**Background**

A brand that sells hobby electronics through its own web shop and online marketplaces wants a folding GPS quadcopter with two cameras, for beginners who carry it on walks. Its returns come mostly from goods damaged in the post and from owners who cannot repair a first crash. It expects to sell 100,000 a year at about 100 US dollars each.

**Goals**

- Hover for 0.4 h (24 minutes) on one charge.
- Weigh less than 250 g ready to fly, the registration threshold in many countries.
- Fold to within 155 x 95 x 60 mm, for a coat pocket and a small parcel.
- Film in 1920 x 1080 with both cameras. One looks forward and can be aimed in flight from level to straight down; the other always looks down.
- Hold position and return home by satellite.
- Open and fold by hand, 1,000 times. The arms stay open against the motors' torque and stay folded in the parcel.
- Let the owner change the battery without tools. A battery offered upside down must not reach its contacts.
- Let the owner replace a broken blade with one common hand tool.
- Stop the rotors within 5 s when the owner holds the power control, whatever the software is doing.

**Constraints**

- Each rotor may pull up with 1.5 N in a gust. A hard landing may put 6 N on one ground contact.
- It is flown outdoors in dry weather only.
- It charges from a 5 V USB supply.
- The maker is a plastics moulder with its own circuit board line. Its moulds take two slides at most, and its board tester feeds each board from one supply only.

# The design

**What 250 g and 24 minutes ask of the rotors**

I plan for 240 g, so each rotor lifts 0.24 x 9.81 / 4 = 0.59 N in hover. A disc 119 mm across needs an ideal 2.8 W for that, or 11 W for four. Blade, motor and electronics losses bring the budget to 31 W.

Two 1,900 mAh cells in series hold 14.1 Wh, or 27 minutes to empty, so 24 minutes use 88 % of the charge. There is little to spare. Discs of 90 mm would raise rotor power by a third and lose the target. A third cell of 36 g would bring the aircraft to 276 g.

**Four arms and eight blades in a 155 mm parcel**

| Choice | Option | Result |
|---|---|---|
| Folded arms | One level, end to end | 180 mm long: too long |
| | One level, side by side | about 125 mm wide: too wide |
| | **Two levels, overlapping** | 139 x 86 mm |
| Blades | Rigid, lying lengthwise | about 204 mm long |
| | **Each folds on its own pivot** | stay within the arms' length |
| Holding the arms | Friction hinge | nothing presses the arm on its stop |
| | **Sprung detent against a stop** | pressed home at both ends |
| Forward camera | Three-axis stabiliser | two more motors and their control, too dear at 100 dollars |
| | **One tilt axis on soft mounts** | one small gear motor |

The front arms sit high and fold aft; the rear arms sit low and fold forward. The folded rear blades reach 28 mm above the ground and the front arms' undersides start at 29.8 mm, so they pass. Each arm swings 115°. Open, the front and rear discs clear each other by 14 mm in plan.

The high front arms carry legs to the ground. Four rubber feet support the belly.

**Turning the rotors**

At 7,900 rpm (827 rad/s), with blades about 55 % efficient, a rotor needs 2.8 / 0.55 / 827 = 6 mN·m. A 1503 outrunner of 1,700 rpm/V gives 5.6 mN·m/A: 12 mN·m at 2.2 A and 22 at its 4 A limit. At 10,800 rpm each rotor lifts 1.1 N, so all four lift 1.9 times the weight. The shaft runs in two 2 x 5 x 2.5 mm ball bearings. The motors run without sensors, which saves parts and wires.

**Arms that stay where they are put**

Each arm turns on a 6 mm acetal pin, held below by a keyed flange and screw and above by a spigot. The hub round it is 7.2 mm high. A nylon plunger under 28 N rests in a vee of the pin. The vee lies 5° past the stop, so the plunger keeps pressing the arm home. Its slope there gives 1.78 mm of plunger travel per radian: 28 x 1.78 = 50 N·mm before friction. Motor torque and drag together ask 22 + 10 = 32 N·mm.

One design of pin and one of plunger serve all four hinges, which saves tools.

**Tilting the camera**

A 6 mm gear motor, 700:1, lies along the tilt axis and drives the head through a fork. Even 10 g hung 10 mm off the axis needs only 1 mN·m; the drive is rated at 15. A potentiometer on the other side reads the angle. The head sweeps a radius of 12.4 mm about an axis 13.6 mm up, so it can tilt on the ground.

**A battery that goes in one way**

The pack slides in from the tail and latches behind the tail wall. Two ribs on its top run in a slot of the deck. If the pack is upside down, they meet the tunnel's floor 40 mm before home, and the contacts engage only in the last few millimetres.

The pack has two boards because the tester feeds only one supply: protection at the nose works from the cells, the charger at the tail from USB. This also keeps the pack's flight current at its nose, so no leads carry it along the cells.

**Materials and processes**

At 100,000 a year moulds pay for themselves, so every plastic piece made here is moulded. General walls are 1.1 mm. Most notches in the shells' edges lean 3° or more, because steel slides on steel there.

| Pieces | Material | Process and what it asks |
|---|---|---|
| Top shell, middle frame | ABS | moulded, painted outside; the frame has two slides for its headlight windows |
| Lower body, belly cover, button | ABS | two-plate moulds |
| Arms, arm covers | ABS | two-plate; each arm is a channel open below |
| Camera head, yoke, caps | ABS | moulded; the housing has two slides |
| Headlight lenses, arm light windows | PC | moulded |
| Hinge pins | acetal | moulded |
| Plungers, blades | PA6 | moulded |
| Battery tray and lid | flame-retardant ABS | moulded, welded together |
| Dampers | silicone | pressed round a pin |
| Detent springs | spring steel | coiled from wire |
| Boards | FR4 | etched and soldered |

Motors, tilt drive, angle sensor, cameras, video and satellite modules, cells, connectors and screws are bought. The shell's silver is a mica paint, which the antennas see through.

**Wires through a moving hinge**

Three phase wires and two light wires leave each arm through a 150° slot round the hub, wider than the 115° swing. Foam clamps hold them in the arm and in the body. The loop between has 12 mm of slack, and opening wraps 9 mm round the hub. The five end in one plug on the flight board.

That board floats on six silicone dampers. Its first resonance should lie near 500 Hz, still to be tested, against 180 Hz from the rotors at full speed and 360 Hz from the passing of their two blades.

**Assembly and repair**

1. Fit motor, wires, light, plunger and cover to each arm, and the blades to the rear ones.
2. Close the yoke round the camera head and hang it under the lower body.
3. Fit the video board and rear arms to the belly cover, and screw that on.
4. Screw on the middle frame with the front arms, then the flight board, and plug in the leads.
5. Screw on the top shell from below, stick on the feet, slide in the battery and fit the front blades.

A blade comes off with one screw. To change an arm, the top shell must come off: the battery slides out and the two rear feet, which hide screws, are peeled away. A rear arm also needs the belly cover off.

**Check against the brief**

| Target | Verdict |
|---|---|
| 24 min hover | to be tested; 27 min to empty by calculation |
| Under 250 g | to be tested; 240 g planned, 10 g spare |
| Folded 155 x 95 x 60 mm | met, 139 x 86 x 51 mm |
| Two 1920 x 1080 cameras, aim level to down | both fitted; aim met in hover, 90°, but missed in forward flight: the nose dips and the stop keeps the view below level, so the housing's stop sector must open upward by the steepest lean |
| Satellite hold and return | to be tested |
| Arms hold against the motors | met, 50 against 32 N·mm |
| Arms stay folded in the parcel | missed by the detent alone: in a drop at 20 times gravity a 9 g motor makes 0.009 x 196 x 75 = 132 N·mm, against 90 with greased friction; the card insert must hold the arms too, and the parcel be drop-tested |
| 1,000 folds | missed as drawn, by the rear arms' stop; the rest to be tested |
| Battery without tools, safe upside down | met, stops 40 mm short |
| Blade change with one tool | met, one screwdriver |
| Rotors stop within 5 s | to be tested; the button cuts the logic supply by itself, nominally after 2 s |
| 1.5 N at a rotor | to be tested |
| 6 N at a ground contact | to be tested; 6 x 83 = 500 N·mm at a front hinge |
| Dry weather | to be tested for sun, dust and the video board's 2 W of heat; the vents are open, so rain gets in |
| 5 V USB charging | to be tested; the charger must raise 5 V to the cells' 8.4 V, and the model shows only its bare board |
| Two slides, one supply per board | met |
| 100 dollars | not costed; shared hinge parts, one tilt axis and sensorless motors serve it |

These weak spots stay open:

- The detent spring keeps the hub seated up to 85 N·mm. A 1.5 N gust makes 1.5 x 75 = 113, so the arm then rocks within its play. If flight or the pin suffers from that in tests, the spring must be stronger.
- An open rear arm meets its stop only about 3.6 mm from the pivot. A rib braces that wall, but I expect it to bear only about 6 N by hand at the motor. A hand opening the arm easily pushes harder, so before release the wall must reach farther out along the open arm. There it would press on the arm's channel, whose flank is 1.1 mm thick, because the solid round the hub ends 3.2 mm from the pivot. The wall's reach, its ribs and a stiffer flank beside the detent spring have to be worked out together; the model still has the short wall.
- Folded blades swing freely, so a folded card insert holds them in the parcel.
- The tilting camera clears the ground by 1.2 mm: enough for a table, not for grass. The controller must therefore level the head before landing and keep it level until take-off.

design.py (build123d, millimetres) builds the pieces and their assembly, and ends with product, the parts list, where each made piece names the folder of its shop programs. Its other words: bodies: what moves as one, the first standing still; joins: how the copies of a body hold; joints: a tree, each at 0 in the pose drawn; after: joints that move first; stops: copies that meet at the end of a range; followers: pushed along until they touch; springs: their two ends; cables: drawn only; order: each copy with the way it comes from, and how far; show: about six seconds of the product at work; comes_out: pulls right out; limbs: a latch, tab or flap that bends as part of its piece; yearly: how many are made in a year; spec: the ratings, loads, sizes and flows of such a product; drives: what moves each axis; tools: tool points with their payload; balances: it walks, flies, swims or balances. Part 1 of 3:

FILE: design.py
"""Folding GPS camera quadcopter, drawn folded. The nose points to -x; the aircraft's left side is -y."""
import functools
import math
from collections import namedtuple

from build123d import *


ADD, CUT, KEEP = Mode.ADD, Mode.SUBTRACT, Mode.INTERSECT
SIDES = (-1, 1)  # left, right
WALL, DRAFT, PLAY = 1.1, 1, 0.1
COVE, SHUT_OFF, GATE_ROOM = 0.55, 3.5, 0.5  # radius inside walls, draft where steel shuts on steel, room for a gate's vestige

# Screws: thread, head diameter, head height, pilot, clearance hole, counterbore, boss
Screw = namedtuple("Screw", "d head high pilot clear sunk boss")
SMALL = Screw(1.4, 2.7, 1.16, 1.1, 1.6, 3, 3.2)
SHELL = Screw(1.7, 3.2, 1.41, 1.35, 1.9, 3.6, 3.8)
PIVOT = Screw(2, 3.8, 0.6, 1.6, 2.2, 4.2, 0)  # wafer head
MOTOR = Screw(1.6, 4, 1, 0, 1.8, 0, 0)  # wafer head: at 0.03 N m it presses the cup's floor with 9 MPa
Shouldered = namedtuple("Shouldered", "d long shoulder grip head high")  # thread, shoulder and head: diameter and length of each
MOTOR_SCREW_LONG = 3.5
SEAT, PIVOT_SEAT = 1, 1.1  # plastic under a screw's head

# Levels at which the four body mouldings meet
Z_BELLY, Z_FLOOR, Z_DECK, Z_SEAM = 2.5, 9.3, 29.3, 39.6
X_TAIL, Z_NOSE = 60.5, 41.9
SEAM = [(-66.5, 41.5), (-51.5, 40.7), (-27, 40.7), (-26.4, Z_SEAM)]  # x, z: ahead of the arms the shell's seam lies in its edge, and rises to the top of the nose

# Top shell. Half outlines run from nose to tail: x, y, corner radius
RIM = [(-69.8, 0, 70), (-66.9, 16.5, 4), (-51.5, 27.7, 2), (-30, 30.2, 100), (-8.4, 30.2, 1), (-1, 22.5, 1),
       (48.8, 22.3, 3), (53.5, 18.7, 3), (X_TAIL, 17.6, 2), (62, 0, 100)]
BEVEL = [(-68.2, 0, 70), (-65.4, 15.8, 4), (-50.3, 24.4, 2), (-30, 24.4, 100), (-13, 24.2, 1), (-3.5, 21.2, 1),
         (48.3, 21, 3), (52.9, 17.5, 3), (59.5, 16.4, 2), (61, 0, 100)]
Z_CREASE, Z_BEVEL = 41, 45
# x, crown z, ridge y and z, drop beside the ridge, groove y and z, step up to the hinge flare, z of the flare at CROWN_HALF
CROWN = [(-71, 42.2, 16.4, 41.9, 0.2, 20, 41.5, 0, 40.7), (-58, 44, 15.9, 43.4, 0.6, 20.3, 42.6, 0, 41.5),
         (-45, 45.9, 15.3, 44.8, 0.9, 20.8, 43.2, 0.1, 41.6), (-26, 48.3, 14.6, 46.9, 1.3, 21.3, 43.3, 0.7, 41.3),
         (-8, 49.9, 13.7, 48.4, 1.3, 21.9, 43, 1.3, 41.2), (10, 50.4, 13, 48.9, 1.2, 22.8, 42.4, 1.3, 40.5),
         (28, 49.5, 12.8, 48, 1.1, 23.5, 41.8, 1.3, 39.5), (45, 47.1, 13, 45.8, 0.8, 24, 41.2, 1.3, 39),
         (63, 43.3, 13.2, 42.6, 0.5, 24, 40, 1.3, 38)]
STRIP_END, STRIP_WIDE, STRIP_SUNK = 18.5, 11.6, 0.2  # the polished panel that runs aft from the button
CROWN_HALF, RIDGE_WIDE, STEP_WIDE = 33, 1.3, 0.8
LIP_DEEP, LIP_THICK = 1.4, 0.9
LIP_ZONES = [(-75, -60, 11), (-41, -29, 35), (2, 34, 35), (58, 65, 7)]  # x from, x to, half width
SHELL_SCREWS = [(-45, 22.5), (54, 10)]
Z_SHELL_BOSS = 36
HINGE_RIB = [(-15.5, 22), (-3, 19.6), (6, 19.6), (6, 21.6), (-2, 21.6), (-15.5, 23.4)]  # ties a front pivot's socket to the wall behind it

# Power button, over a tact switch on the flight board
BUTTON_X, BUTTON_D, BUTTON_Z, BUTTON_SLOPE = -26, 12.6, 48.3, 6.5
Z_COLLAR, BUTTON_FLANGE, BUTTON_STEM, BUTTON_KEY, KEYWAY_DEEP = 45.1, 14.8, 3, 1.6, 1.2
BUTTON_LIFT = 0.4  # it rests on the switch with this gap under the collar, so that no tolerance holds the switch down
SYMBOL_R, SYMBOL_LINE, SYMBOL_DEEP = 3.7, 1, 0.25
SWITCH_W, SWITCH_H, SWITCH_BODY, SWITCH_KNOB, SWITCH_SPAN, SWITCH_ROWS, SWITCH_TRAVEL = 6, 5, 3.5, 3.5, 9, 4.5, 0.25  # 6 x 6 x 5 tact switch

# Middle frame. Each edge of its rim: the flank's lean in degrees, and how far the flank curls under below the waist
FRAME_RIM = [*RIM[:2], (-52.1, 27.65, 0.8), *RIM[3:]]
Z_WAIST, CURL = 33.4, 80
FLANKS = [(15, 0), (16, 0.5), (3.5, 2.8), (1.5, 2.2), (1.2, 0.8), (1, 0), (1, 0), (1, 0), (1.3, 0)]
CHIN = [(-70, 39.6), (-63, 32.7, 14), (-56.8, Z_DECK)]  # the sweep under the nose: x, z, radius
DECK_WINDOWS = [(x, x + 15, 1, 9.5) for x in (-18, 0)]  # x from, x to, y from, y to
DECK_WIRES = (-46, -21, -8.5, 8.5)  # passes the battery plug and the camera's leads
HIP_RISER, DECK_RISER = (42.7, 52.7, 18.8, 21), [(41, 15.8, 1), (51.5, 15.8, 0.5), (51.5, 18.1, 0.5), (48, 20.8, 1), (41, 20.8, 1)]  # pass a rear arm's plug
LEAD_CLAMP, LEAD_CLAMP_AT, LEAD_RIB_Y = (4, 3, 5), 10.5, 17.3  # foam 5 thick, squeezed between a rib and an arm's wires on the side wall
MOUTH = (1.5, 0.5)  # lead-in of the battery tunnel: length and depth
FRAME_SCREWS = [(-37, 12.5), (38.5, 19.3)]
TAIL_VENTS, TAIL_VENT_WIDE, TAIL_VENT_DEEP = (9.4, 12, 14.6), 1.1, 4

# Headlight, in the plane of its cheek: along the rim from the cheek's middle, and up from the top of the nose
LENS = [(-6.2, -6.8, 0.9), (-4.5, -2.5, 2), (5.3, -2.3, 1), (6.6, -9.4, 0.8), (1.7, -9.8, 8), (-2.9, -8.6, 8)]
LENS_SUNK, BEZEL = 0.45, [0.9, 0.2, 0.1, 0.3, 0.5, 0.8]  # the bevel round each of its edges
LENS_EAR, LENS_EAR_BACK, LAMP_AT, LAMP_SOCKET = (0.5, 4.5, -10.6, -8), 2, (0.4, -6), 4.4
CELL_PITCH, CELL_R, CELL_DEEP = 1.4, 0.62, 0.15  # honeycomb
LED_D, LED_FLANGE, LED_LONG = 3, 3.8, 5.16  # 3 mm lamp

# Lower body
BODY_FOOT, BODY_RIM, BODY_CORNER = (-37.2, 18.4), (-49, 19), 5  # x of the chin and half width
BAY_X, BAY_HALF, Z_BAY = -26.3, 14.3, 18.5  # the yoke's bay under the chin
BAY_WIRES, FLOOR_WIRES = (-40.5, -34, -5, 5), (-28, -19, 1.5, 7)
HIP = [(41.3, 17, 0), (41.3, 35.2, 2.5), (52.8, 35.2, 2), (54.2, 30.2, 1), (57.5, 27, 2), (X_TAIL, 17, 0)]
HIP_TOP = [(22.3, Z_DECK), (34.4, 25.6), (35.6, 24.4)]  # y, z
FLOOR_WINDOWS = [(x, x + 14, 1.2, 11) for x in (-22, -4, 14, 32)]
BELLY_SCREWS, Z_BELLY_BOSS = [(-29.3, 14.9), (55.6, 22)], 11.3
STOP_RIB = (53.1, 54.1, BELLY_SCREWS[1][1], 31)  # braces the wall that stops an open rear arm against the screw's boss
DRIVER_HOLE = 4  # reaches the top shell's rear screws

# Belly cover
Z_CHINE, CHINE_IN, RIM_LAND = 7.8, [2.4, 0.5, 2.4, 2.6], 0.6  # its left side, tail, right side and front draw in so far
POD_TOP, POD_BOTTOM = (-15, 59.3, 14.9), (-8.5, 59, 14.1)  # x from, x to, half width
# The foot under a rear arm: its plan at the top; for each edge the lean in degrees and the curl, as on the frame
FOOT = [(HIP[0][0], 12, 0), (*HIP[1][:2], 4.5), (51.5, HIP[1][1], 5), (*HIP[4][:2], 5), (X_TAIL - 0.2, 17.6, 3), (X_TAIL - 0.2, 12, 0)]
FOOT_Z, FOOT_FLANKS = 6, [(6, 1.3), (14, 1.4), (18, 1.2), (3, 0.5), (5, 0.7), (1, 0)]
FOOT_ROOM = [(43.8, 12, 0), (43.8, 24.6, 1), (50.2, 24.6, 1), (52, 28.6, 0.8), (54.6, 25.2, 0.8), (52.7, 23.6, 1), (52.7, 18.4, 1), (57.4, 18.4, 1), (57.4, 12, 0)]
PADS, PAD_D, PAD_HIGH = [(-3.5, 10), SHELL_SCREWS[1]], 7, 2.5
VENTS, VENT_X, VENT_WIDE = (2.2, 5.2, 8.2), (15, 38), 1.3
VIDEO_BOARD, Z_VIDEO, VIDEO_SCREWS = (1, 46, 12), 7.1, [(4, -9.5), (43, 9.5)]
FLOW_X, FLOW_D, FLOW_W = 8, 5, 7  # downward camera
PATCH_ANTENNA, PATCH_ANTENNA_AT = (10, 5, 0.2), (52, 3.5)
THIN_BOARD = 0.8

# Arms, about their pivots: u along the folded arm, v toward the body, z up from the underside
# From the cup the beam's underside climbs by rise degrees, then turns on the knee's radius into the ramp up to the root
Arm = namedtuple("Arm", "x y z length root top step ramp rise knee bevel light")
FRONT = Arm(x=-16.5, y=25, z=29.8, length=75, root=2.3, top=9.5, step=13.8, ramp=(14, 19.8), rise=0, knee=0, bevel=0.55, light=41)
REAR = Arm(x=47, y=29.5, z=6.9, length=73.5, root=5.5, top=11, step=12.3, ramp=(13.2, 17.3), rise=3, knee=8, bevel=0.8, light=39)
LEVEL_END = 24  # the arm's back is level from the root to here
FOLD = 115
ROOT_R, ROOT_HIGH, ROOT_ROOM = 5.75, 7.2, 5.2
BEAM_V, BEAM_HALF, NECK_V, NECK = -3.5, 4.6, -6.1, [(3, ROOT_R), (13, 1.9), (16, 1.1)]
CUP_D, CUP_HIGH, CUP_FLOOR, Z_MOTOR = 19.6, 7.8, 3.8, 5.4
CUP_PILOT, SHAFT_HOLE = 1, 4  # a step centres the motor's base
MOTOR_TURN, MOTOR_LEADS = -45, 5.5  # its screws clear the leg; its leads leave opposite the first screw, at this radius
COVER, COVER_SCREWS, COVER_V, COVER_RIB = WALL, (23.5, 57), -4.2, 1
LIGHT_LONG, LIGHT_HIGH, LIGHT_UNDER, LIGHT_TAPER = 8.4, 4.3, 4, 6
LIGHT_BOARD, Z_LIGHT_BOARD, LIGHT_HOLES, LIGHT_LEDGE = (14, 6.4), 5.2, (4.2, 1.1), 1
CLAMP, CLAMP_U = (3, 5.8, 5), 20  # foam 8 wide, drawn squeezed by the wires that it holds against the inner wall
CLAMP_V = BEAM_V - BEAM_HALF + WALL + 0.15 + CLAMP[1] / 2
WIRE_SLOT = (52, 202)  # in the root's wall, degrees from the arm: the wires leave at 80 folded and 185 open
LEG_TOP, LEG_TIP = (5.7, 9.1, -4.1, 4), (6.9, 8.8, -3.8, 1.6)  # from the motor's axis: u from, u to, v from, v to
LEG_POCKET = (6.8, 8.1, -2.2, 2.1)  # cores out the leg's root from above

# Hinge: the arm's hub turns on a greased pin, whose D-shaped flange is its key and its thrust face
PIN_D, PIN_SPIGOT, PIN_SPIGOT_HIGH, HINGE_HUB, HUB_END = 6, 3.2, 1.8, 8.1, 3.2  # the cover starts at HUB_END
PIN_FLANGE, PIN_KEY_DEEP, PIN_PROUD = [(-4.4, -3.4, 3.2), (3.4, -3.4, 1), (3.4, 3.4, 1), (-4.4, 3.4, 3.2)], 0.9, 0.2
BEARING_PLAY, END_PLAY = 0.15, 0.15
Z_FOOT_TOP = REAR.z + REAR.root - PIN_PROUD  # a rear pin's seat, where the foot meets the lug above it

# Detent: a round-nosed plunger, guided at the hub and at its tail, rests on the flank of one of the pin's three vees
# The spring's 28 N hold the arm with 50 N mm by shape alone, 90 greased and 220 dry, against 22 of a motor and 10 of drag;
# they also keep the hub seated on the pin up to 85 N mm of thrust moment
VEE_ROOT, VEE_ANGLE, VEE_ROUND, VEE_FLOOR, VEE_LEAD = 2.3, 135, 0.8, 0.9, (1, 0.4)  # lead-in at the top: length and depth
DETENT_TURN, DETENT_Z, DETENT_LIFT = -11, 3.05, 0.7
OVER_CENTRE = 5  # each vee lies this far beyond its stop, so that the plunger presses the arm against it
NOSE_R, NOSE_ANGLE = 0.9, 80
NOSE_AT = (VEE_ROOT * math.sin(math.radians(VEE_ANGLE / 2)) + NOSE_R) / math.sin(math.radians(VEE_ANGLE / 2 - OVER_CENTRE))
PLUNGER_W, PLUNGER_H, PLUNGER_COLLAR, PLUNGER_BACK, PLUNGER_ROD = 3, 3.8, 4.4, 7, 2
GUIDE_END, PLUNGER_KEPT, TAIL_GUIDE = 5.6, 0.25, 2  # without the pin, the collar stops on the guide's end after PLUNGER_KEPT
SPRING_D, SPRING_WIRE, SPRING_FITTED, SPRING_FREE, SPRING_COILS = 3.6, 0.7, 8, 10, 7

# 1503 outrunner, z from its mounting face
BELL_D, BELL_LOW, BELL_TOP, BELL_PLATE, BELL_RING = 18.4, 3.6, 10.3, 2, 0.7
BELL_SEAM, SEAM_VEE = 1.2, 0.2  # where the spoked cap meets the steel ring, below the top
BASE_D, BASE_HIGH, MOTOR_PCD, TUBE_D, TUBE_HIGH = 15.6, 2.2, 10, 6.4, 7.8
STATOR_D, STACK, Z_STACK, SLOTS, MAGNETS = 15, 3, 4.3, 9, 12
SHAFT_D, BEARING_D, BEARING_W, Z_BEARINGS = 2, 5, 2.5, (0.7, 5.3)

# Blade, about its pivot: distance, leading edge, trailing edge, height of the middle, pitch in degrees, thickness
BLADE = [(1.5, 2, -2, 3.3, 4, 1.4), (5, 2.9, -2.4, 3.1, 14, 1.4), (10, 6, -4.4, 2.5, 21, 1.3), (17, 8.4, -6, 1.9, 22, 1.2),
         (25, 7.9, -6.3, 1.4, 20, 1.1), (34, 6.2, -5.7, 1, 18, 1), (43, 4.1, -4.6, 0.6, 16, 0.9), (49.5, 2.4, -3.7, 0.4, 15, 0.8),
         (54.5, 0.6, -2.9, 0.3, 14, 0.7)]
CAMBER = 0.045  # a rotor lifts 0.59 N at 7,900 rpm in hover, and 1.1 N at 10,800 rpm
AEROFOIL = [(0.1, 0.8), (0.3, 1), (0.55, 0.9), (0.7, 0.75)]  # share of the chord from the nose, and of the thickness
BLADE_NOSE, BLADE_TAIL = 0.16, 0.25  # lands at the two edges
BLADE_LEAST, TAIL_RUN = 0.6, 0.8  # the wall that nylon fills reaches to within TAIL_RUN of the trailing edge
BLADE_PIVOT, HUB_D, HUB_HIGH = 4.8, 5.8, 4.7
BLADE_SCREW, BLADE_PLAY = Shouldered(d=1.6, long=1.7, shoulder=2.8, grip=3.9, head=4, high=0.9), 0.2
FOLDED_FRONT, FOLDED_REAR = (7.5, 1.5), (4.5, -1.5)  # outer and inner blade: degrees from the arm, toward the body

# Camera, about its tilt axis
TILT_X, TILT_Z, TILT = -61, 13.6, 90  # the head sweeps a radius of 12.4
HEAD_W, HEAD_H, HEAD_R, HEAD_FRONT, HEAD_SEAM, HEAD_BACK = 19.8, 19.4, 2.8, -9.9, -6.5, 8.5
FACE_W, FACE_H, FACE_RIM, FACE_SUNK, FACE_EDGE = 19.2, 15.4, 0.9, 0.25, 0.4
EYE_Y, EYE_D, EYE_HOLDER, EYE_LONG = 5.1, 6.8, 7.2, 5.3
HEAD_SCREWS, HEAD_BOSS_X, SENSOR_BOARD = [(-4.5, 6.2), (5.2, -6.2)], -2, 8.5
POD_D, POD_IN, POD_OUT, CAP_D, CAP_OUT = 18.4, 10.3, 15, 13.6, 17.7
YOKE_ARM, YOKE_BASE, YOKE_HALF = (3, 14, -5.2, 4.6), (13.2, 23, -4.1, 4.3), 13.6  # x from, x to, z from, z to
YOKE_STEP = (11.6, 0.6)  # in the arm's upper edge: where it starts, and its depth
YOKE_SCREWS = [(18.3, 1.3)]
TRUNNION_D, TRUNNION_IN, STOP_R, STOP_ANGLE, CABLE_SLOT, Z_LEAD = 8.2, {-1: 7.8, 1: 8.4}, 5.4, 20, 1.4, -1.5
DRIVE_D, DRIVE_LONG, DRIVE_FACE, DRIVE_SHAFT, DRIVE_FLATS = 6, 21, 5, 2, 1.5  # four-stage 6 mm gear motor
BELL_FLATS, BELL_STEP = 5, 11.5  # two flats on the motor's end take its torque; their shoulder lies this far left of the middle
FORK, FORK_HALF, FORK_FRONT = (5.2, 7.3), 2.4, -1.6  # y from and to of the slot for the drive's shaft
STUB_D, STUB_KEY, STUB_FLAT = 3, 2.4, 0.8  # the head's stub axle, which turns the angle sensor
SENSOR_W, SENSOR_HIGH, SENSOR_ROTOR, CAP_SEAT = 8, 1.8, 4.4, 0.3  # potentiometer under the right cap
FENCE = (4, WALL, 1.5)  # three ribs that key it: length, thickness and height
HOOK_WIDE, HOOK_THICK, HOOK_LONG, HOOK_BARB, HOOK_LEAD, HOOK_PLAY = 3, 1, 3.4, 0.35, 0.95, 0.15  # two hooks on each cap, bent 0.25 as they go in

# Silicone dampers under the yoke and the flight board
DAMPER_D, DAMPER_WAIST, DAMPER_HIGH, DAMPER_GRIP = 4.6, 3.2, 3, 1
DAMPER_SQUEEZE = 0.3  # its groove is this much narrower than the plate, and the screw's shoulder seats on the boss
DAMPER_SCREW = Shouldered(d=SMALL.d, long=3, shoulder=2, grip=DAMPER_HIGH, head=4.4, high=0.8)
YOKE_DAMPERS, Z_YOKE_DAMPER, EAR_END, EAR_SPAN = [(-35.2, 9.8), (-29.4, 9.8)], 12.4, -26.8, (5, 12.2)
EAR_THICK, EAR_RIB = 2.8, 7.3  # the ear is thick inboard of its dampers
BOARD_DAMPERS, Z_BOARD_DAMPER = [(-28, 13), (6.2, 13), (45, 13)], 32.6  # on three pairs the board's first mode lies near 500 Hz; rotors turn at 180 at most

# Flight board and satellite module
BOARD_X, BOARD_HALF, BOARD_THICK = (-35, 50), 15.5, 1
Z_BOARD = Z_BOARD_DAMPER + (DAMPER_HIGH - BOARD_THICK) / 2
ARM_SOCKET_X, ARM_SOCKET_MOUTH, ARM_SOCKET_PITCH, ARM_SOCKET_HIGH = {FRONT: -6, REAR: 32.8}, 15.3, 1.7, 1.8  # Hirose DF65, five ways, pressed in from above
HEADLIGHT_PLUG, TILT_PLUG, VIDEO_PLUG, PLUG_HIGH = (-23.4, 7.8), (-17.6, -4.6), (-17.6, 4.1), 6.3  # JST SH, upright, with the plug in
GPS_PLUG, GPS_PLUG_MOUTH = (6, 0), (4.5, 1.5)  # JST SH, lying: its lead leaves this far aft and this high
ANTENNA_HOLE, ANTENNA_LONG = (48.2, -7.6), 31
GPS_X, GPS_BOARD, GPS_SCREWS, Z_GPS, PATCH, PATCH_HIGH = 20, (28, 20), 11.8, 43, 18, 4
GPS_SOCKET = (5.5, 9.5)  # under the module, facing aft

# Battery pack, which slides in from the tail
PACK_X, PACK_HALF, PACK_Z, PACK_WALL, PACK_LEAD = (-25.1, 67.5), 17.15, (10.5, 19.8, 29), 1, 0.8  # z: underside, seam, top
PACK_GRIPS, GRIP_WIDE, GRIP_HIGH = (63.8, 66), 1, 0.6  # ribs under and beside the tail, which stands 7 out of the tunnel
CELL, CELL_X = (75, 30, 7.4), -18.3  # 1.7 stay free above the two cells, which may swell by 10 %
TAB_Y, TAB_LAND, LEAD_Y, LEAD_LAND, LEAD_PITCH = 8.5, (6, 3.6), 13, (2.2, 0.9), 1.4  # lands for the cells' tabs, 5 wide, and for the charger's three leads
FOAM, FOAM_Y, THERMISTOR, THERMISTOR_X = (40, 3), 12, (12, 0.5, 3.6), 44
END_PAD = (0.5, 11, 14)  # keeps the boards' tails and parts off the cells
PACK_POSTS, PACK_PEG = [(PACK_X[0] + 2.4, 14.8), (PACK_X[1] - 2.4, 14.8)], 1.5
PACK_BOARD, PACK_BOARD_X, THERMISTOR_HOLES = (31.6, 15), 59, [(-13.2, -5.2), (-11.5, -5.2)]
GUARD_X = -20.9  # the protection board stands between the socket and the cells, and keeps the flight current at the nose
USB_NOTCH, GAUGE_Y, Z_GAUGE = (PACK_BOARD_X + 0.5, PACK_BOARD_X + 4, 4.3), (-3.3, -1.1, 1.1, 3.3), 24
LATCH_ROOT, LATCH_HALF, LATCH_END, LATCH_THICK = 41, 6, 68, 2  # it lies on top of the lid, clear of the cells, and lets go at about 6 N
LATCH_RIB_X, LATCH_SWING = 20, 4.4  # two ribs stiffen its root, and stop a pack that is upside down 40 short of the contacts
Z_LATCH_STOP = PACK_Z[2] - (PACK_X[1] - LATCH_ROOT) * math.tan(math.radians(LATCH_SWING))
BARB_X, BARB_HIGH, LATCH_PLAY = (56, 59.8), 1.3, 0.25  # the barb catches behind the frame's tail wall
PLUG_X, PLUG_HALF, PLUG_EAR, Z_CONTACTS, CONTACT_PITCH = (-33.8, -25.2), 6, (-29.5, -27.5, 8), 22.5, 2.5
PLUG_TAILS, TAIL_HOLE = [(-32.6, CONTACT_PITCH * (k - 1.5)) for k in range(4)], 1.5
PACK_GATE, PACK_EDGE = (13, 3, 0.75), 1  # the gate on the nose: y, width and depth; radius of the long edges
PACK_VENTS, PACK_VENT = range(-10, 19, 7), (2.5, 10, 1.4)  # y from, y to, width


# ---------------------------------------------------------------- sketch and feature helpers

def slope(degrees):
    return math.tan(math.radians(degrees))


def turned(point, degrees):
    c, s = math.cos(math.radians(degrees)), math.sin(math.radians(degrees))
    return (point[0] * c - point[1] * s, point[0] * s + point[1] * c, *point[2:])


def pairs(places):
    """Each place on the left and on the right."""
    return [(x, side * y) for x, y in places for side in SIDES]


def whole(half):
    """A symmetric outline from its half."""
    return [(x, -y, *r) for x, y, *r in half] + [c for c in reversed(half) if c[1]]


def rect(x0, x1, y0, y1, r=0):
    return [(x0, y0, r), (x1, y0, r), (x1, y1, r), (x0, y1, r)]


def flipped(corners, side):
    return [(x, side * y, *r) for x, y, *r in corners]


def grown(corners, by):
    """The outline moved outward: by one distance, or by one for each edge."""
    n = len(corners)
    by = by if isinstance(by, list) else [by] * n
    points = [Vector(*c[:2]) for c in corners]
    hand = math.copysign(1, sum(a.cross(b).Z for a, b in zip(points, points[1:] + points[:1])))
    out = []
    for k, corner in enumerate(corners):
        a, b = (points[k] - points[k - 1]).normalized(), (points[(k + 1) % n] - points[k]).normalized()
        turn = a.cross(b).Z
        moved = points[k] + (a * by[k] - b * by[k - 1]) * (hand / turn)
        radius = corner[2] if len(corner) > 2 else 0
        out.append((moved.X, moved.Y, radius and max(radius + math.copysign(1, turn * hand) * (by[k] + by[k - 1]) / 2, 0.2)))
    return out


def outline(corners):
    """A sketch through corners (x, y) or (x, y, radius)."""
    points, ends = [Vector(*c[:2]) for c in corners], []
    for k, corner in enumerate(corners):
        p, radius = points[k], corner[2] if len(corner) > 2 else 0
        a, b = (points[k - 1] - p).normalized(), (points[(k + 1) % len(points)] - p).normalized()
        half = math.acos(a.dot(b)) / 2
        ends.append((p + a * (radius / math.tan(half)), p + (a + b).normalized() * (radius / math.sin(half) - radius), p + b * (radius / math.tan(half))))
    edges = []
    for (start, middle, end), following in zip(ends, ends[1:] + ends[:1]):
        if (end - start).length > 1e-6:
            edges.append(Edge.make_three_point_arc(start, middle, end))
        edges.append(Edge.make_line(end, following[0]))
    return Face(Wire(edges))


def tiers(levels, mode=ADD, on=Plane.XY):
    """Straight flanks from outline to outline; levels are (height, corners)."""
    return loft([on.offset(z) * outline(corners) for z, corners in levels], ruled=True, mode=mode)


def pad(corners, z0, z1, mode=ADD, draft=DRAFT, on=Plane.XY):
    """An outline extruded from z0 to z1, drawing in by its draft."""
    if not draft:
        return extrude(on.offset(z0) * outline(corners), abs(z1 - z0), dir=on.z_dir * (z1 - z0), mode=mode)
    return tiers([(z0, corners), (z1, grown(corners, -abs(z1 - z0) * slope(draft)))], mode, on)


def pegs(places, d, z0, z1, mode=ADD, draft=DRAFT, on=Plane.XY):
    """Round bosses or holes, d across at z0, drawing in toward z1."""
    high = abs(z1 - z0)
    seats = [Plane(on.from_local_coords((x, y, z0)), on.x_dir, on.z_dir * (z1 - z0)) for x, y in places]
    add([Solid.make_cone(d / 2, d / 2 - high * slope(draft), high, s) if draft else Solid.make_cylinder(d / 2, high, s) for s in seats], mode=mode)


def across(profile, mode=ADD, half=60):
    """A side view (x, z) extruded right across."""
    return pad(profile, -half, half, mode, 0, Plane.XZ)


def rounded(corners, z0, z1, mode=ADD, draft=DRAFT, radius=COVE):
    """A pad whose far edge is rounded; as a room, it leaves that radius between walls and floor."""
    with BuildPart() as block:
        pad(corners, z0, z1, draft=draft)
        fillet(block.edges().group_by(Axis.Z)[-1 if z1 > z0 else 0], radius)
    add(block.part, mode=mode)


def curled(z0, z1):
    """Levels of a flank that curls under on an ellipse from z0 to z1: height, and the share of the curl there."""
    turns = [math.radians(CURL * k / 5) for k in range(6)]
    return [(z0 + (z1 - z0) * math.sin(a) / math.sin(turns[-1]), (1 - math.cos(a)) / (1 - math.cos(turns[-1]))) for a in turns]


def sector(r0, r1, a0, a1):
    """Corners of a ring's sector, for a cutter."""
    steps = [a0 + (a1 - a0) * k / 4 for k in range(5)]
    return [turned((r1, 0), a) for a in steps] + [turned((r0, 0), a) for a in reversed(steps)]


def lathe(profile, mode=ADD):
    """A profile (r, z) revolved about z."""
    return revolve(Plane.XZ * outline(profile), Axis.Z, mode=mode)


MIDDLE = [(0, 0)]


# ---------------------------------------------------------------- body

def root_sweep(arm, z, reach=22):
    """In plan on the right side: what an arm's root sweeps at height z. Its two long edges are the hard stops."""
    lean = (z - arm.z) * slope(DRAFT) - 0.02
    gap = ROOT_R + 0.35
    (u0, v0), (u1, v1) = NECK[:2]
    fall = (v1 - v0) / (u1 - u0)
    folded = [(u, v0 + fall * (u - u0) - lean * math.hypot(1, fall)) for u in (reach, u0 - 1.2)]
    behind = [turned((gap / math.cos(math.radians(8)), 0), a) for a in (100, 116, 132, 148)]
    rise = (NECK_V + ROOT_R) / (arm.step + ROOT_R)
    opened = [turned((u, -ROOT_R + rise * (u + ROOT_R) + lean), -FOLD) for u in (0.5, reach)]
    way = 1 if arm is FRONT else -1
    return [(arm.x + way * u, arm.y - v) for u, v in folded + behind + opened + [(reach, -reach)]]


def pin_key(arm, side):
    """The socket for a hinge pin's flange, which fits one way only."""
    way = 1 if arm is FRONT else -1
    return [(arm.x + way * u, side * (arm.y - v), r) for u, v, r in (turned(c, DETENT_TURN + OVER_CENTRE) for c in grown(PIN_FLANGE, 0.05))]


def drawn_in(z, wall=0, curl=0):
    """The frame's outline at height z, this far inside its skin, where every flank is coved. The corners between nose and cheeks keep their radius."""
    insets = [(Z_NOSE - z) * slope(lean) + wall / math.cos(math.radians(lean)) + curl * max(under - wall / 2, COVE * bool(wall)) for lean, under in FLANKS]
    corners = grown(whole(FRAME_RIM), [-d for d in insets + insets[::-1]])
    for k in (1, -1):
        corners[k] = (*corners[k][:2], FRAME_RIM[1][2] - wall)
    return corners


def seam_side(z):
    """Seen from the side: all that lies between the seam and this height."""
    return [(-90, SEAM[0][1]), *SEAM, (90, Z_SEAM), (90, z), (-90, z)]


def crown_section(row, wall):
    x, top, ridge_y, ridge_z, fall, groove_y, groove_z, step, edge_z = row
    drop, half = wall * 1.1, CROWN_HALF
    flank = [(ridge_y - wall / 3, ridge_z), (ridge_y + RIDGE_WIDE - wall / 3, ridge_z - fall),
             (groove_y + wall / 3, groove_z - wall / 6), (groove_y + STEP_WIDE + wall / 2, groove_z + step), (half, edge_z)]
    right = [Vector(x, y, z - drop) for y, z in flank] + [Vector(x, half, Z_DECK)]
    chain = right + [Vector(p.X, -p.Y, p.Z) for p in reversed(right)]
    arch = Edge.make_three_point_arc(chain[-1], Vector(x, 0, top - drop), chain[0])
    return Face(Wire([Edge.make_line(a, b) for a, b in zip(chain, chain[1:])] + [arch]))


@functools.cache
def shell_skin(wall=0):
    """The top shell's outer body or, with a wall, the room inside it."""
    rim, bevel = grown(whole(RIM), -wall), grown(whole(BEVEL), -wall)
    with BuildPart() as skin:
        tiers([(Z_SEAM - 3 * wall, rim), (Z_CREASE - 0.6 * wall, rim), (Z_BEVEL - 0.6 * wall, bevel), (Z_BEVEL + 8, bevel)])
        loft([crown_section(row, wall) for row in CROWN], mode=KEEP)
    return skin.part


def make_top_shell():
    high = Z_BEVEL + 7
    with BuildPart() as lip:  # locates the shell inside the frame's wall
        for x0, x1, half in LIP_ZONES:
            z_seam = next((z for x, z in SEAM if x > x0), Z_SEAM)
            z_foot = z_seam - LIP_DEEP
            with BuildPart():
                pad(drawn_in(z_foot, WALL + 0.15), z_foot, z_seam, draft=0)
                pad(grown(whole(RIM), -WALL / 2), z_seam, Z_BEVEL + 1, draft=0)
                pad(drawn_in(z_foot, WALL + 0.15 + LIP_THICK), z_foot, Z_BEVEL + 1, CUT)
                pad(rect(x0, x1, -half, half), z_foot, high, KEEP, -DRAFT)
    gps = [(GPS_X + way * GPS_SCREWS, 0) for way in SIDES]
    hinges, button, z_keeper = pairs([FRONT[:2]]), [(BUTTON_X, 0)], FRONT.z + FRONT.root + ROOT_HIGH + END_PLAY
    with BuildPart() as fittings:
        add(lip.part)
        pegs(pairs(SHELL_SCREWS), SHELL.boss, Z_SHELL_BOSS, high, draft=-DRAFT)
        pegs(gps, SMALL.boss, Z_GPS, high, draft=-DRAFT)
        pegs(hinges, PIN_SPIGOT + 2.2, z_keeper, high, draft=-DRAFT)
        for side in SIDES:
            pad(flipped(rect(FRONT.x - ROOT_R, FRONT.x + ROOT_R, FRONT.y - 0.45, FRONT.y + 0.45), side), z_keeper, high, draft=-DRAFT / 2)  # holds the arm down
            pad(flipped(HINGE_RIB, side), Z_SEAM + 0.3, high, draft=-DRAFT / 2)
        pegs(button, BUTTON_FLANGE + 0.4, Z_COLLAR, high, draft=-DRAFT)
        pegs(pairs(SHELL_SCREWS), SHELL.pilot, Z_SHELL_BOSS, high, CUT, DRAFT / 2)
        pegs(gps, SMALL.pilot, Z_GPS, high, CUT, DRAFT / 2)
        pegs(hinges, PIN_SPIGOT + 0.15, z_keeper, high, CUT)
    with BuildPart() as shell:
        add(shell_skin())
        across(seam_side(Z_SHELL_BOSS - 1), half=40)
        with BuildPart(mode=CUT):  # the room, and all under the seam, less what hangs in it
            add(shell_skin(WALL))
            across(seam_side(Z_SHELL_BOSS - 2))
            add(fittings.part, mode=CUT)
        with BuildPart(mode=CUT):
            pad(rect(BUTTON_X - STRIP_WIDE / 2, STRIP_END, -STRIP_WIDE / 2, STRIP_WIDE / 2, STRIP_WIDE / 2 - 0.3), Z_BEVEL, high, draft=0)
            add(Pos(0, 0, -STRIP_SUNK) * shell_skin(), mode=CUT)
        pegs(button, BUTTON_D + 0.5, Z_COLLAR, high, CUT, -DRAFT)
        pad(rect(BUTTON_X - BUTTON_FLANGE / 2 - 0.5, BUTTON_X, -BUTTON_KEY / 2 - PLAY, BUTTON_KEY / 2 + PLAY), Z_COLLAR, Z_COLLAR + KEYWAY_DEEP, CUT, 0)
    return shell.part


def make_power_button():
    face, z_flange = Plane((0, 0, BUTTON_Z)).rotated((0, -BUTTON_SLOPE, 0)), Z_COLLAR - BUTTON_LIFT
    with BuildPart() as button:
        pegs(MIDDLE, BUTTON_D, z_flange, BUTTON_Z + 2)
        split(bisect_by=face, keep=Keep.BOTTOM)
        chamfer(button.faces().sort_by(Axis.Z)[-1].edges(), 0.3)
        pegs(MIDDLE, BUTTON_FLANGE, z_flange, z_flange - WALL)  # keeps it under the shell's collar
        pad(rect(-BUTTON_FLANGE / 2 + 0.2, 0, -BUTTON_KEY / 2, BUTTON_KEY / 2), z_flange, z_flange + KEYWAY_DEEP - PLAY, draft=0)
        with BuildPart(mode=CUT):
            pegs(MIDDLE, BUTTON_D - 2 * WALL, z_flange - WALL, BUTTON_Z + 2)
            split(bisect_by=face.offset(-WALL - SYMBOL_DEEP), keep=Keep.BOTTOM)
        pegs(MIDDLE, BUTTON_STEM, BUTTON_Z - WALL, Z_BOARD + BOARD_THICK + SWITCH_H)
        with BuildSketch(face):  # the broken ring and bar
            Circle(SYMBOL_R + SYMBOL_LINE / 2)
            Circle(SYMBOL_R - SYMBOL_LINE / 2, mode=CUT)
            with Locations((SYMBOL_R, 0)):
                Rectangle(SYMBOL_R, 3.2 * SYMBOL_LINE, mode=CUT)
            with Locations((SYMBOL_R - SYMBOL_LINE, 0)):
                SlotOverall(SYMBOL_R + SYMBOL_LINE, SYMBOL_LINE)
        extrude(amount=-SYMBOL_DEEP, mode=CUT)
    return button.part


@functools.cache
def frame_skin(wall=0):
    """The middle frame's outer body or, with a wall, the room inside it. Both run on past the seam."""
    x0, (x1, z1) = CHIN[0][0], CHIN[-1]
    with BuildPart() as skin:
        tiers([(z, drawn_in(z, wall)) for z in (Z_WAIST, Z_NOSE + 1 + wall)])
        loft([Plane.XY.offset(z) * outline(drawn_in(z, wall, curl)) for z, curl in curled(Z_WAIST, Z_DECK + wall)])
        across(grown([*CHIN[:2], (2 * x1 - CHIN[1][0], 2 * z1 - CHIN[1][1]), (x0, z1 - 10)], wall), CUT)
    return skin.part


def facet(side):
    """The plane of a headlight's face, sunk in its cheek: x along the rim toward the tail, y up, z outward on the left and inward on the right."""
    a, b = (Vector(x, side * y, Z_NOSE) for x, y, _ in FRAME_RIM[1:3])
    along = (b - a).normalized()
    up = Vector(0, 0, 1) + Vector(-along.Y, along.X) * (side * slope(FLANKS[1][0]))
    return Plane((a + b) / 2, along, along.cross(up)).offset(side * LENS_SUNK)


def lens_window(side, reach=2):
    """The lens's outline with play, run crosswise through the wall, and the bezel that opens out from it."""
    out, plane = Vector(0, side, 0), facet(side)
    seat = plane * outline(grown(LENS, PLAY))
    mouth = Pos(out * ((LENS_SUNK + PLAY) / abs(plane.z_dir.Y))) * (plane * outline(grown(LENS, [PLAY + wide for wide in BEZEL])))
    with BuildPart(mode=Mode.PRIVATE) as window:
        loft([Pos(out * -WALL) * seat, seat, mouth, Pos(out * reach) * mouth], ruled=True)
    return window.part


def frame_notches():
    """What is open to the top in the frame's wall: the front arms' pockets and the vents in the tail."""
    z_root = FRONT.z + FRONT.root
    with BuildPart() as notches:
        for side in SIDES:
            pad(flipped(root_sweep(FRONT, z_root), side), z_root - PIN_PROUD, Z_NOSE + 1, draft=-SHUT_OFF)
            for y in TAIL_VENTS:
                slot = rect(X_TAIL - 2, X_TAIL + 3, y - TAIL_VENT_WIDE / 2, y + TAIL_VENT_WIDE / 2)
                pad(flipped(slot, side), Z_SEAM - TAIL_VENT_DEEP, Z_SEAM + 1, draft=-SHUT_OFF)
    return notches.part


def latch_way():
    """The slot in the deck, and the notch under the tail wall, that the battery's latch slides into."""
    half = LATCH_HALF + 0.5
    return pad(rect(LATCH_RIB_X - 1, X_TAIL + 4, -half, half, 0.5), Z_DECK, PACK_Z[2] + LATCH_THICK + LATCH_PLAY, Mode.PRIVATE, SHUT_OFF)


def lead_clamp_x(arm):
    return ARM_SOCKET_X[arm] + (LEAD_CLAMP_AT if arm is FRONT else -LEAD_CLAMP_AT)


def make_middle_frame():
    z_deck, z_hinge = Z_DECK + WALL, FRONT.z + FRONT.root - PIN_PROUD
    hinges = pairs([FRONT[:2]])
    with BuildPart() as frame:
        add(frame_skin())
        across(seam_side(Z_NOSE + 5), CUT)
        with BuildPart(mode=CUT):
            add(frame_skin(WALL))
            for side in SIDES:  # walls round the hinge pockets
                pad(flipped(grown(root_sweep(FRONT, z_hinge), WALL + 0.5), side), Z_DECK, Z_NOSE + 3, CUT, DRAFT / 2)
            pegs(pairs(SHELL_SCREWS), SHELL.sunk + 2, Z_SHELL_BOSS, Z_DECK, CUT, -DRAFT)
            pegs(pairs(BOARD_DAMPERS), DAMPER_D, Z_BOARD_DAMPER, Z_DECK, CUT)
            for x, y in pairs([(lead_clamp_x(arm), LEAD_RIB_Y - 0.55) for arm in (FRONT, REAR)]):  # ribs for the lead clamps
                pad(rect(x - LEAD_CLAMP[0] / 2, x + LEAD_CLAMP[0] / 2, y - 0.5, y + 0.5), Z_SEAM - 1, Z_DECK, CUT, -DRAFT / 2)
        add(frame_notches(), mode=CUT)
        for side in SIDES:
            pad(flipped(rect(FRONT.x - 5.5, FRONT.x + 3.2, FRONT.y - 9, FRONT.y - 3), side), z_hinge, Z_NOSE + 1, CUT, -DRAFT)  # the wires' gate
            pad(pin_key(FRONT, side), z_hinge, z_hinge - PIN_KEY_DEEP, CUT, 0)
            add(lens_window(side), mode=CUT)
            for x0, x1, y0, y1 in DECK_WINDOWS:
                pad(flipped(rect(x0, x1, y0, y1, 2), side), Z_DECK, z_deck, CUT, 0)
            pad(flipped(DECK_RISER, side), Z_DECK, Z_WAIST, CUT, -DRAFT / 2)
        pad(rect(*DECK_WIRES, 2), Z_DECK, z_deck, CUT, 0)
        add(latch_way(), mode=CUT)
        across([(X_TAIL - MOUTH[0] + 0.3, Z_DECK), (X_TAIL + MOUTH[0] + 0.3, Z_DECK), (X_TAIL + MOUTH[0] + 0.3, Z_DECK + 2 * MOUTH[1])], CUT, PACK_HALF)
        pegs(hinges, PIVOT.clear, Z_DECK, z_hinge, CUT, 0)
        pegs(hinges, PIVOT.sunk, Z_DECK, z_hinge - PIN_KEY_DEEP - PIVOT_SEAT, CUT, 0)
        pegs(pairs(FRAME_SCREWS), SHELL.clear, Z_DECK, z_deck, CUT, 0)
        pegs(pairs(FRAME_SCREWS[1:]), SHELL.head + PLAY, z_deck, Z_WAIST + 3, CUT, -DRAFT / 2)  # lets the head past the cove
        pegs(pairs(BOARD_DAMPERS), SMALL.pilot, Z_DECK, Z_BOARD_DAMPER, CUT, 0)
        pegs(pairs(SHELL_SCREWS), SHELL.sunk, Z_SHELL_BOSS - SEAT, Z_DECK - 1, CUT, -DRAFT)
        pegs(pairs(SHELL_SCREWS), SHELL.clear, Z_DECK, Z_SHELL_BOSS, CUT, 0)
    return frame.part


def lens_slant():
    """The way into the left window, in the lens's own axes."""
    return facet(-1).to_local_coords(facet(-1).origin + Vector(0, 1, 0))


def make_headlight_lens_left():
    """Its face lies on z = 0 and looks up; its edges slant as the window's do."""
    inward = lens_slant()
    with BuildPart() as lens:
        extrude(outline(LENS), (WALL + PLAY) / -inward.Z, dir=inward)
        pad(rect(*LENS_EAR, 0.5), LENS_SUNK - WALL - PLAY, -LENS_EAR_BACK, draft=0)
        pegs([LAMP_AT], LED_D + 2.2, -WALL, -WALL - LAMP_SOCKET)
        pegs([LAMP_AT], LED_D + PLAY, -WALL - PLAY, -WALL - LAMP_SOCKET, CUT, -DRAFT / 2)
        field = outline(grown(LENS, -CELL_R - 0.1))
        cells = [(CELL_PITCH * (i + j % 2 / 2), LENS[1][1] - 0.8 - CELL_PITCH * j * math.sqrt(3) / 2) for i in range(-6, 6) for j in range(6)]
        with BuildSketch():
            with Locations([c for c in cells if field.is_inside(c)]):
                RegularPolygon(CELL_R, 6, rotation=30)
        extrude(amount=-CELL_DEEP, mode=CUT)
    return lens.part


def make_headlight_lens_right():
    with BuildPart() as lens:
        add(make_headlight_lens_left().mirror(Plane.XY))
    return lens.part


def body_plan(chin, wall=0):
    x, half = chin
    tail = X_TAIL + 10 * wall
    return whole([(x + 1.2 * wall, half - wall, BODY_CORNER - wall), (tail, half - wall, 0)])


@functools.cache
def body_skin(wall=0):
    """The lower body's tub or, with a wall, the battery tunnel and chin room inside it."""
    at = lambda z: [a + (b - a) * (z - Z_FLOOR) / (Z_DECK - Z_FLOOR) for a, b in zip(BODY_FOOT, BODY_RIM)]
    with BuildPart() as skin:
        tiers([(z + wall, body_plan(at(z + wall), wall)) for z in (Z_FLOOR, Z_DECK)])
        if wall == WALL:
            fillet(skin.edges().group_by(Axis.Z)[0].sort_by(Axis.X)[:-1], COVE)
    return skin.part


def hip_roof(drop=0):
    """Seen from the nose: all that lies above the rim and the sloping tops of the rear lugs."""
    (y0, z0), (y1, z1) = HIP_TOP[-2:]
    half = [*HIP_TOP, (y1 + 1, z1 + (z1 - z0) / (y1 - y0)), (y1 + 40, z1 + (z1 - z0) / (y1 - y0) - 1), (y1 + 40, Z_DECK + 40)]
    return [(y, z - drop) for y, z in half] + [(-y, z - drop) for y, z in reversed(half)]


def bay_plan(wall):
    """The yoke's bay with its walls, and the corners beside its rear end that take the belly cover's front screws."""
    corner = BELLY_SCREWS[0][0] - SMALL.sunk / 2 - 1 - wall
    return whole([(-70, BAY_HALF + wall), (corner, BAY_HALF + wall), (corner, 25), (BAY_X + wall, 25)])


def belly_bosses():
    """The belly cover's front and rear screws: their places, and the height at which their bosses meet the lower body's."""
    return [(pairs([place]), z) for place, z in zip(BELLY_SCREWS, (Z_BELLY_BOSS, Z_FOOT_TOP))]


def make_lower_body():
    z_lug = REAR.z + REAR.root + ROOT_HIGH + END_PLAY
    z_roof, z_floor = Z_BAY + WALL, Z_FLOOR + WALL
    front_screws, rear_screws = pairs(FRAME_SCREWS[:1]), pairs(FRAME_SCREWS[1:])
    with BuildPart() as hip:  # the lug over a rear arm, hollow for the arm's wires
        pad(HIP, Z_DECK, Z_FOOT_TOP, draft=DRAFT / 2)
        pad(hip_roof(), 0, 80, CUT, 0, Plane.YZ)
        with BuildPart(mode=CUT):
            pad(grown(HIP, -WALL - 0.1), Z_FLOOR, Z_DECK, draft=DRAFT / 2)
            pad(hip_roof(WALL + 0.1), 0, 80, CUT, 0, Plane.YZ)
            pegs([REAR[:2]], PIN_SPIGOT + 2.2, Z_FLOOR, Z_DECK, CUT, -DRAFT / 2)
            pegs(BELLY_SCREWS[1:], SMALL.boss + 1.2, Z_FLOOR, Z_DECK, CUT, -DRAFT / 2)
            pad(rect(*STOP_RIB), Z_FLOOR, Z_DECK, CUT, -DRAFT / 2)
        pad(root_sweep(REAR, Z_FLOOR), Z_FLOOR, z_lug, CUT)
        pegs([REAR[:2]], PIN_SPIGOT + 0.15, z_lug, z_lug + 4.5, CUT, DRAFT / 2)
        pad(rect(*HIP_RISER, 0.5), Z_DECK - 2, Z_DECK, CUT, 0)
    with BuildPart() as body:
        add(body_skin())
        add([hip.part, hip.part.mirror(Plane.XZ)])
        pegs(rear_screws, SHELL.boss + 0.4, Z_DECK, Z_DECK - 7)
        with BuildPart(mode=CUT):
            add(body_skin(WALL))
            pad(bay_plan(WALL), z_roof, Z_FLOOR, CUT, -DRAFT / 2)  # roof of the yoke's bay
            pegs(front_screws, SHELL.boss, Z_DECK, Z_BAY, CUT, -DRAFT)
            for side in SIDES:  # slotted posts for the battery plug
                pad(flipped(rect(PLUG_EAR[0] - 1.3, PLUG_X[1] - 0.3, PLUG_HALF + 0.2, PLUG_EAR[2] + 1.3), side), Z_DECK - 3, Z_BAY, CUT, -DRAFT / 2)
            pad(rect(PLUG_EAR[0] - 0.05, PLUG_EAR[1] + 0.05, -PLUG_EAR[2] - PLAY, PLUG_EAR[2] + PLAY), z_roof, Z_DECK, draft=-DRAFT / 2)
        with BuildPart(mode=CUT):
            rounded(grown(rect(-60, BAY_X, -BAY_HALF, BAY_HALF, COVE + PLAY), PLAY), Z_FLOOR - 1, Z_BAY, draft=DRAFT / 2)
            pegs(pairs(YOKE_DAMPERS), SHELL.boss + 0.4, Z_YOKE_DAMPER + DAMPER_HIGH, Z_BAY, CUT, -DRAFT)
            pegs(pairs(BELLY_SCREWS[:1]), SMALL.boss, Z_FLOOR - 1, Z_BAY, CUT, -DRAFT / 2)
        pad(rect(*BAY_WIRES, 2), Z_BAY, z_roof, CUT, 0)
        pad(rect(*FLOOR_WIRES), Z_FLOOR, z_floor + 0.3, CUT, 0)
        across([(X_TAIL - MOUTH[0], z_floor), (X_TAIL, z_floor), (X_TAIL, z_floor - MOUTH[1])], CUT, PACK_HALF)
        for side in SIDES:
            for x0, x1, y0, y1 in FLOOR_WINDOWS:
                pad(flipped(rect(x0, x1, y0, y1, 2), side), Z_FLOOR, z_floor, CUT, 0)
        pegs(pairs(SHELL_SCREWS[1:]), DRIVER_HOLE, Z_FLOOR, z_floor, CUT, 0)
        pegs(pairs(FRAME_SCREWS), SHELL.pilot, Z_DECK, Z_DECK - 4.8, CUT, DRAFT / 2)
        pegs(pairs(YOKE_DAMPERS), SMALL.pilot, Z_YOKE_DAMPER + DAMPER_HIGH, Z_BAY + 0.5, CUT, DRAFT / 2)
        pegs(pairs(BELLY_SCREWS[:1]), SMALL.sunk + 2, Z_FLOOR - 1, Z_BELLY_BOSS, CUT, DRAFT / 2)  # the belly cover's front bosses locate here
        for places, z in belly_bosses():
            pegs(places, SMALL.pilot, z, z + 4.8, CUT, DRAFT / 2)
        x_wall, y_gate = BAY_X + WALL, PACK_GATE[0]  # a chamfer on the bay's roof clears the gate on the battery's nose
        pad([(x_wall - 2 * GATE_ROOM, z_roof), (x_wall + 0.5, z_roof), (x_wall + 0.5, z_roof - 2 * GATE_ROOM - 0.5)], -y_gate - 2.1, -y_gate + 2.1, CUT, 0, Plane.XZ)
    return body.part


@functools.cache
def belly_skin(wall=0):
    """The belly cover's tray and pod or, with a wall, the room inside them."""
    x, half = BODY_FOOT
    rim = whole([(x, half, BODY_CORNER), (X_TAIL, half, 0.5)])
    pod = lambda x0, x1, y: rect(x0 + 1.4 * wall, x1 - wall, wall - y, y - wall, 4 - wall)
    with BuildPart() as skin:
        if wall:
            tiers([(Z_BELLY + wall, pod(*POD_BOTTOM)), (Z_CHINE + wall, pod(*POD_TOP)), (Z_FLOOR + 3, grown(pod(*POD_TOP), 0.1))])
            if wall == WALL:
                fillet(skin.edges().group_by(Axis.Z)[0], COVE)
            pad(rect(x + CHINE_IN[-1] + wall, POD_TOP[0] + 10, wall - POD_TOP[2] + 0.4, POD_TOP[2] - wall - 0.4, 3), Z_CHINE + wall, Z_FLOOR + 3, draft=-DRAFT)
        else:
            tiers([(Z_CHINE, grown(rim, [-d for d in CHINE_IN])), (Z_FLOOR - RIM_LAND, grown(rim, -0.03)), (Z_FLOOR, rim)])
            tiers([(Z_BELLY, pod(*POD_BOTTOM)), (Z_CHINE + 0.3, pod(*POD_TOP))])
            fillet(skin.faces().filter_by_position(Axis.Z, Z_CHINE - PLAY, Z_CHINE + PLAY)[0].inner_wires()[0].edges(), COVE)
    return skin.part

def belly_rim():
    """Seen from the nose: all that lies above the belly cover, whose rim steps up to the feet on each side of the lower body."""
    y = BODY_FOOT[1] + PLAY
    half = [(y, Z_FLOOR), (y + (Z_FOOT_TOP - Z_FLOOR) * slope(SHUT_OFF), Z_FOOT_TOP), (60, Z_FOOT_TOP), (60, Z_DECK)]
    return half + [(-y, z) for y, z in reversed(half)]


def hinge_foot():
    """The rounded boss under the right rear arm."""
    with BuildPart() as foot:
        loft([Plane.XY.offset(z) * outline(grown(FOOT, [(z - Z_FOOT_TOP) * slope(lean) - curl * under for lean, under in FOOT_FLANKS]))
              for z, curl in curled(Z_FOOT_TOP, FOOT_Z)])
        pad(belly_rim(), 0, 80, CUT, 0, Plane.YZ)
    return foot.part


def make_belly_cover():
    foot, hinges = hinge_foot(), pairs([REAR[:2]])
    with BuildPart() as belly:
        add([belly_skin(), foot, foot.mirror(Plane.XZ)])
        with BuildPart(mode=CUT):
            add(belly_skin(WALL))
            for side in SIDES:
                rounded(flipped(grown(FOOT_ROOM, PLAY), side), Z_FOOT_TOP, FOOT_Z + WALL)
            pegs(VIDEO_SCREWS, SMALL.boss, Z_VIDEO, Z_BELLY, CUT, -DRAFT)
        pegs(pairs(BELLY_SCREWS[:1]), SMALL.sunk + 1.8, Z_CHINE + 0.9, Z_BELLY_BOSS, draft=DRAFT / 2)
        for places, z in belly_bosses():
            pegs(places, SMALL.sunk, z - SEAT, FOOT_Z, CUT, -DRAFT / 2)
            pegs(places, SMALL.clear, Z_CHINE, z, CUT, 0)
        pegs(hinges, PIVOT.sunk, Z_FOOT_TOP - PIN_KEY_DEEP - PIVOT_SEAT, FOOT_Z, CUT, -DRAFT)
        pegs(hinges, PIVOT.clear, FOOT_Z, Z_FOOT_TOP, CUT, 0)
        pegs(VIDEO_SCREWS, SMALL.pilot, Z_VIDEO, Z_VIDEO - 3.75, CUT, 0)
        for side in SIDES:
            pad(pin_key(REAR, side), Z_FOOT_TOP, Z_FOOT_TOP - PIN_KEY_DEEP, CUT, 0)
        with BuildSketch(Plane.XY.offset(Z_BELLY)):  # vents, lens hole and driver holes
            with Locations(pairs([(sum(VENT_X) / 2, y) for y in VENTS])):
                SlotOverall(VENT_X[1] - VENT_X[0], VENT_WIDE)
            with Locations((FLOW_X, 0)):
                Circle(FLOW_D / 2 + 0.2)
            with Locations(pairs(SHELL_SCREWS[1:])):
                Circle(DRIVER_HOLE / 2)
        extrude(amount=WALL, mode=CUT)
    return belly.part


# ---------------------------------------------------------------- arms, hinges, motors and blades

def arm_plan(arm, wall=0):
    outer, inner, end = BEAM_V - BEAM_HALF, BEAM_V + BEAM_HALF, arm.length - 4
    corners = [(-ROOT_R, -ROOT_R, ROOT_R - 0.1), (arm.step, NECK_V, 0), (arm.step + 2, outer, 0), (end, outer, 0), (end, inner, 0),
               (NECK[2][0], inner, 0), (*NECK[1], 0), (*NECK[0], 3), (-ROOT_R, ROOT_R, ROOT_R - 0.1)]
    return grown(corners, -wall)


def climb(arm, u):
    """How far the beam's underside has climbed at u."""
    return max(arm.length - CUP_D / 2 - u, 0) * slope(arm.rise)


def beam_plane(arm):
    """The beam's underside, with its origin abreast of the light."""
    return Plane((arm.light, 0, climb(arm, arm.light))).rotated((0, arm.rise, 0))


def underside(arm, lift=0):
    """The arm's lower edge seen from the side, from root to cup."""
    (u0, u1), low = arm.ramp, climb(arm, arm.ramp[1])
    shift = lift * math.tan(math.atan2(arm.root - low, u1 - u0) / 2)
    beam = [(u1 + shift, low + lift, arm.knee - lift), (arm.length - CUP_D / 2, lift)] if arm.rise else [(u1 + shift, lift)]
    return [(-40, arm.root + lift), (u0 + shift, arm.root + lift), *beam, (arm.length + 40, lift)]


def topside(arm, drop=0):
    """The arm's upper edge seen from the side, from cup to root."""
    high = arm.root + ROOT_HIGH
    beam = [(arm.length - CUP_D / 2, arm.top - drop, 100), (LEVEL_END, high - drop, 100)] if arm.rise else []
    return [(arm.length + 40, arm.top - drop), *beam, (-40, high - drop)]


def detent(corners):
    """Corners along the plunger's line, in the arm's plan."""
    return [turned(c, DETENT_TURN) for c in corners]


def light_taper(z, v0, v1, play=0):
    """A level of the light's window, which narrows upward, or with play of its notch."""
    half = LIGHT_LONG / 2 + play - (z - COVER) * slope(LIGHT_TAPER)
    return z, rect(-half, half, v0, v1)


def arm_notches(arm):
    """What is open to the underside in an arm: the light's window, the wires' slot round the hub, and the hub's bore."""
    with BuildPart() as notches:
        pad(sector(2, ROOT_R + 1.5, *WIRE_SLOT), arm.root - 1, arm.root + ROOT_ROOM, draft=SHUT_OFF)
        pegs(MIDDLE, HINGE_HUB, arm.root - 1, arm.root + ROOT_HIGH, CUT, -DRAFT / 2)
        pegs(MIDDLE, PIN_D + BEARING_PLAY, arm.root, arm.root + ROOT_HIGH, draft=DRAFT / 2)
        pegs(MIDDLE, PIN_D + BEARING_PLAY + 0.6, arm.root, arm.root + 0.35, draft=45)
        outer = BEAM_V - BEAM_HALF
        tiers([light_taper(z, outer - 1 + z * slope(SHUT_OFF), outer + LIGHT_UNDER, PLAY) for z in (-0.5, LIGHT_HIGH + PLAY)], on=beam_plane(arm))
    return notches.part


def cover_bosses(arm):
    """Along the arm and up: where the cover's bosses meet the arm's."""
    return [(u, climb(arm, u) + SMALL.high + PLAY + SEAT) for u in COVER_SCREWS]


def motor_holes():
    return [turned((MOTOR_PCD / 2, 0), a) for a in (0, 120, 240)]


def in_cup(arm, corners, turn=0):
    """Corners about the motor's axis, in the arm's plan."""
    return [(arm.length + u, BEAM_V + v, *r) for u, v, *r in (turned(c, turn) for c in corners)]


def back_edges(builder, arm, wall=0):
    """The two long edges of a beam's back."""
    return [e for e in builder.edges() if min((e @ 0).Z, (e @ 1).Z) > arm.top - wall - 0.01 and abs((e % 0.5).X) > 0.99 and e.center().X > NECK[2][0]]


@functools.cache
def arm_room(arm, wall=WALL):
    """The channel under an arm and the hollow under its motor."""
    motor, less = [(arm.length, BEAM_V)], WALL - wall
    with BuildPart() as room:
        pad(arm_plan(arm, wall), 0, arm.root + ROOT_HIGH)
        across([(-41, -1), (arm.length + 41, -1)] + topside(arm, wall), KEEP)
        if wall == WALL:
            fillet(back_edges(room, arm, wall), COVE)
        pad(rect(-8, PLUNGER_BACK + 2 - less, -9, 9), arm.root + ROOT_ROOM + less, 20, CUT, 0)  # thicker round the pivot
        pegs(motor, CUP_D + 4.2 - 2 * less, CUP_FLOOR + less, 20, CUT, -DRAFT)
        with BuildPart() as hollow:
            pegs(motor, CUP_D - 2 * wall, 0, CUP_FLOOR + less)
            fillet(hollow.edges().group_by(Axis.Z)[-1], COVE)
    return room.part
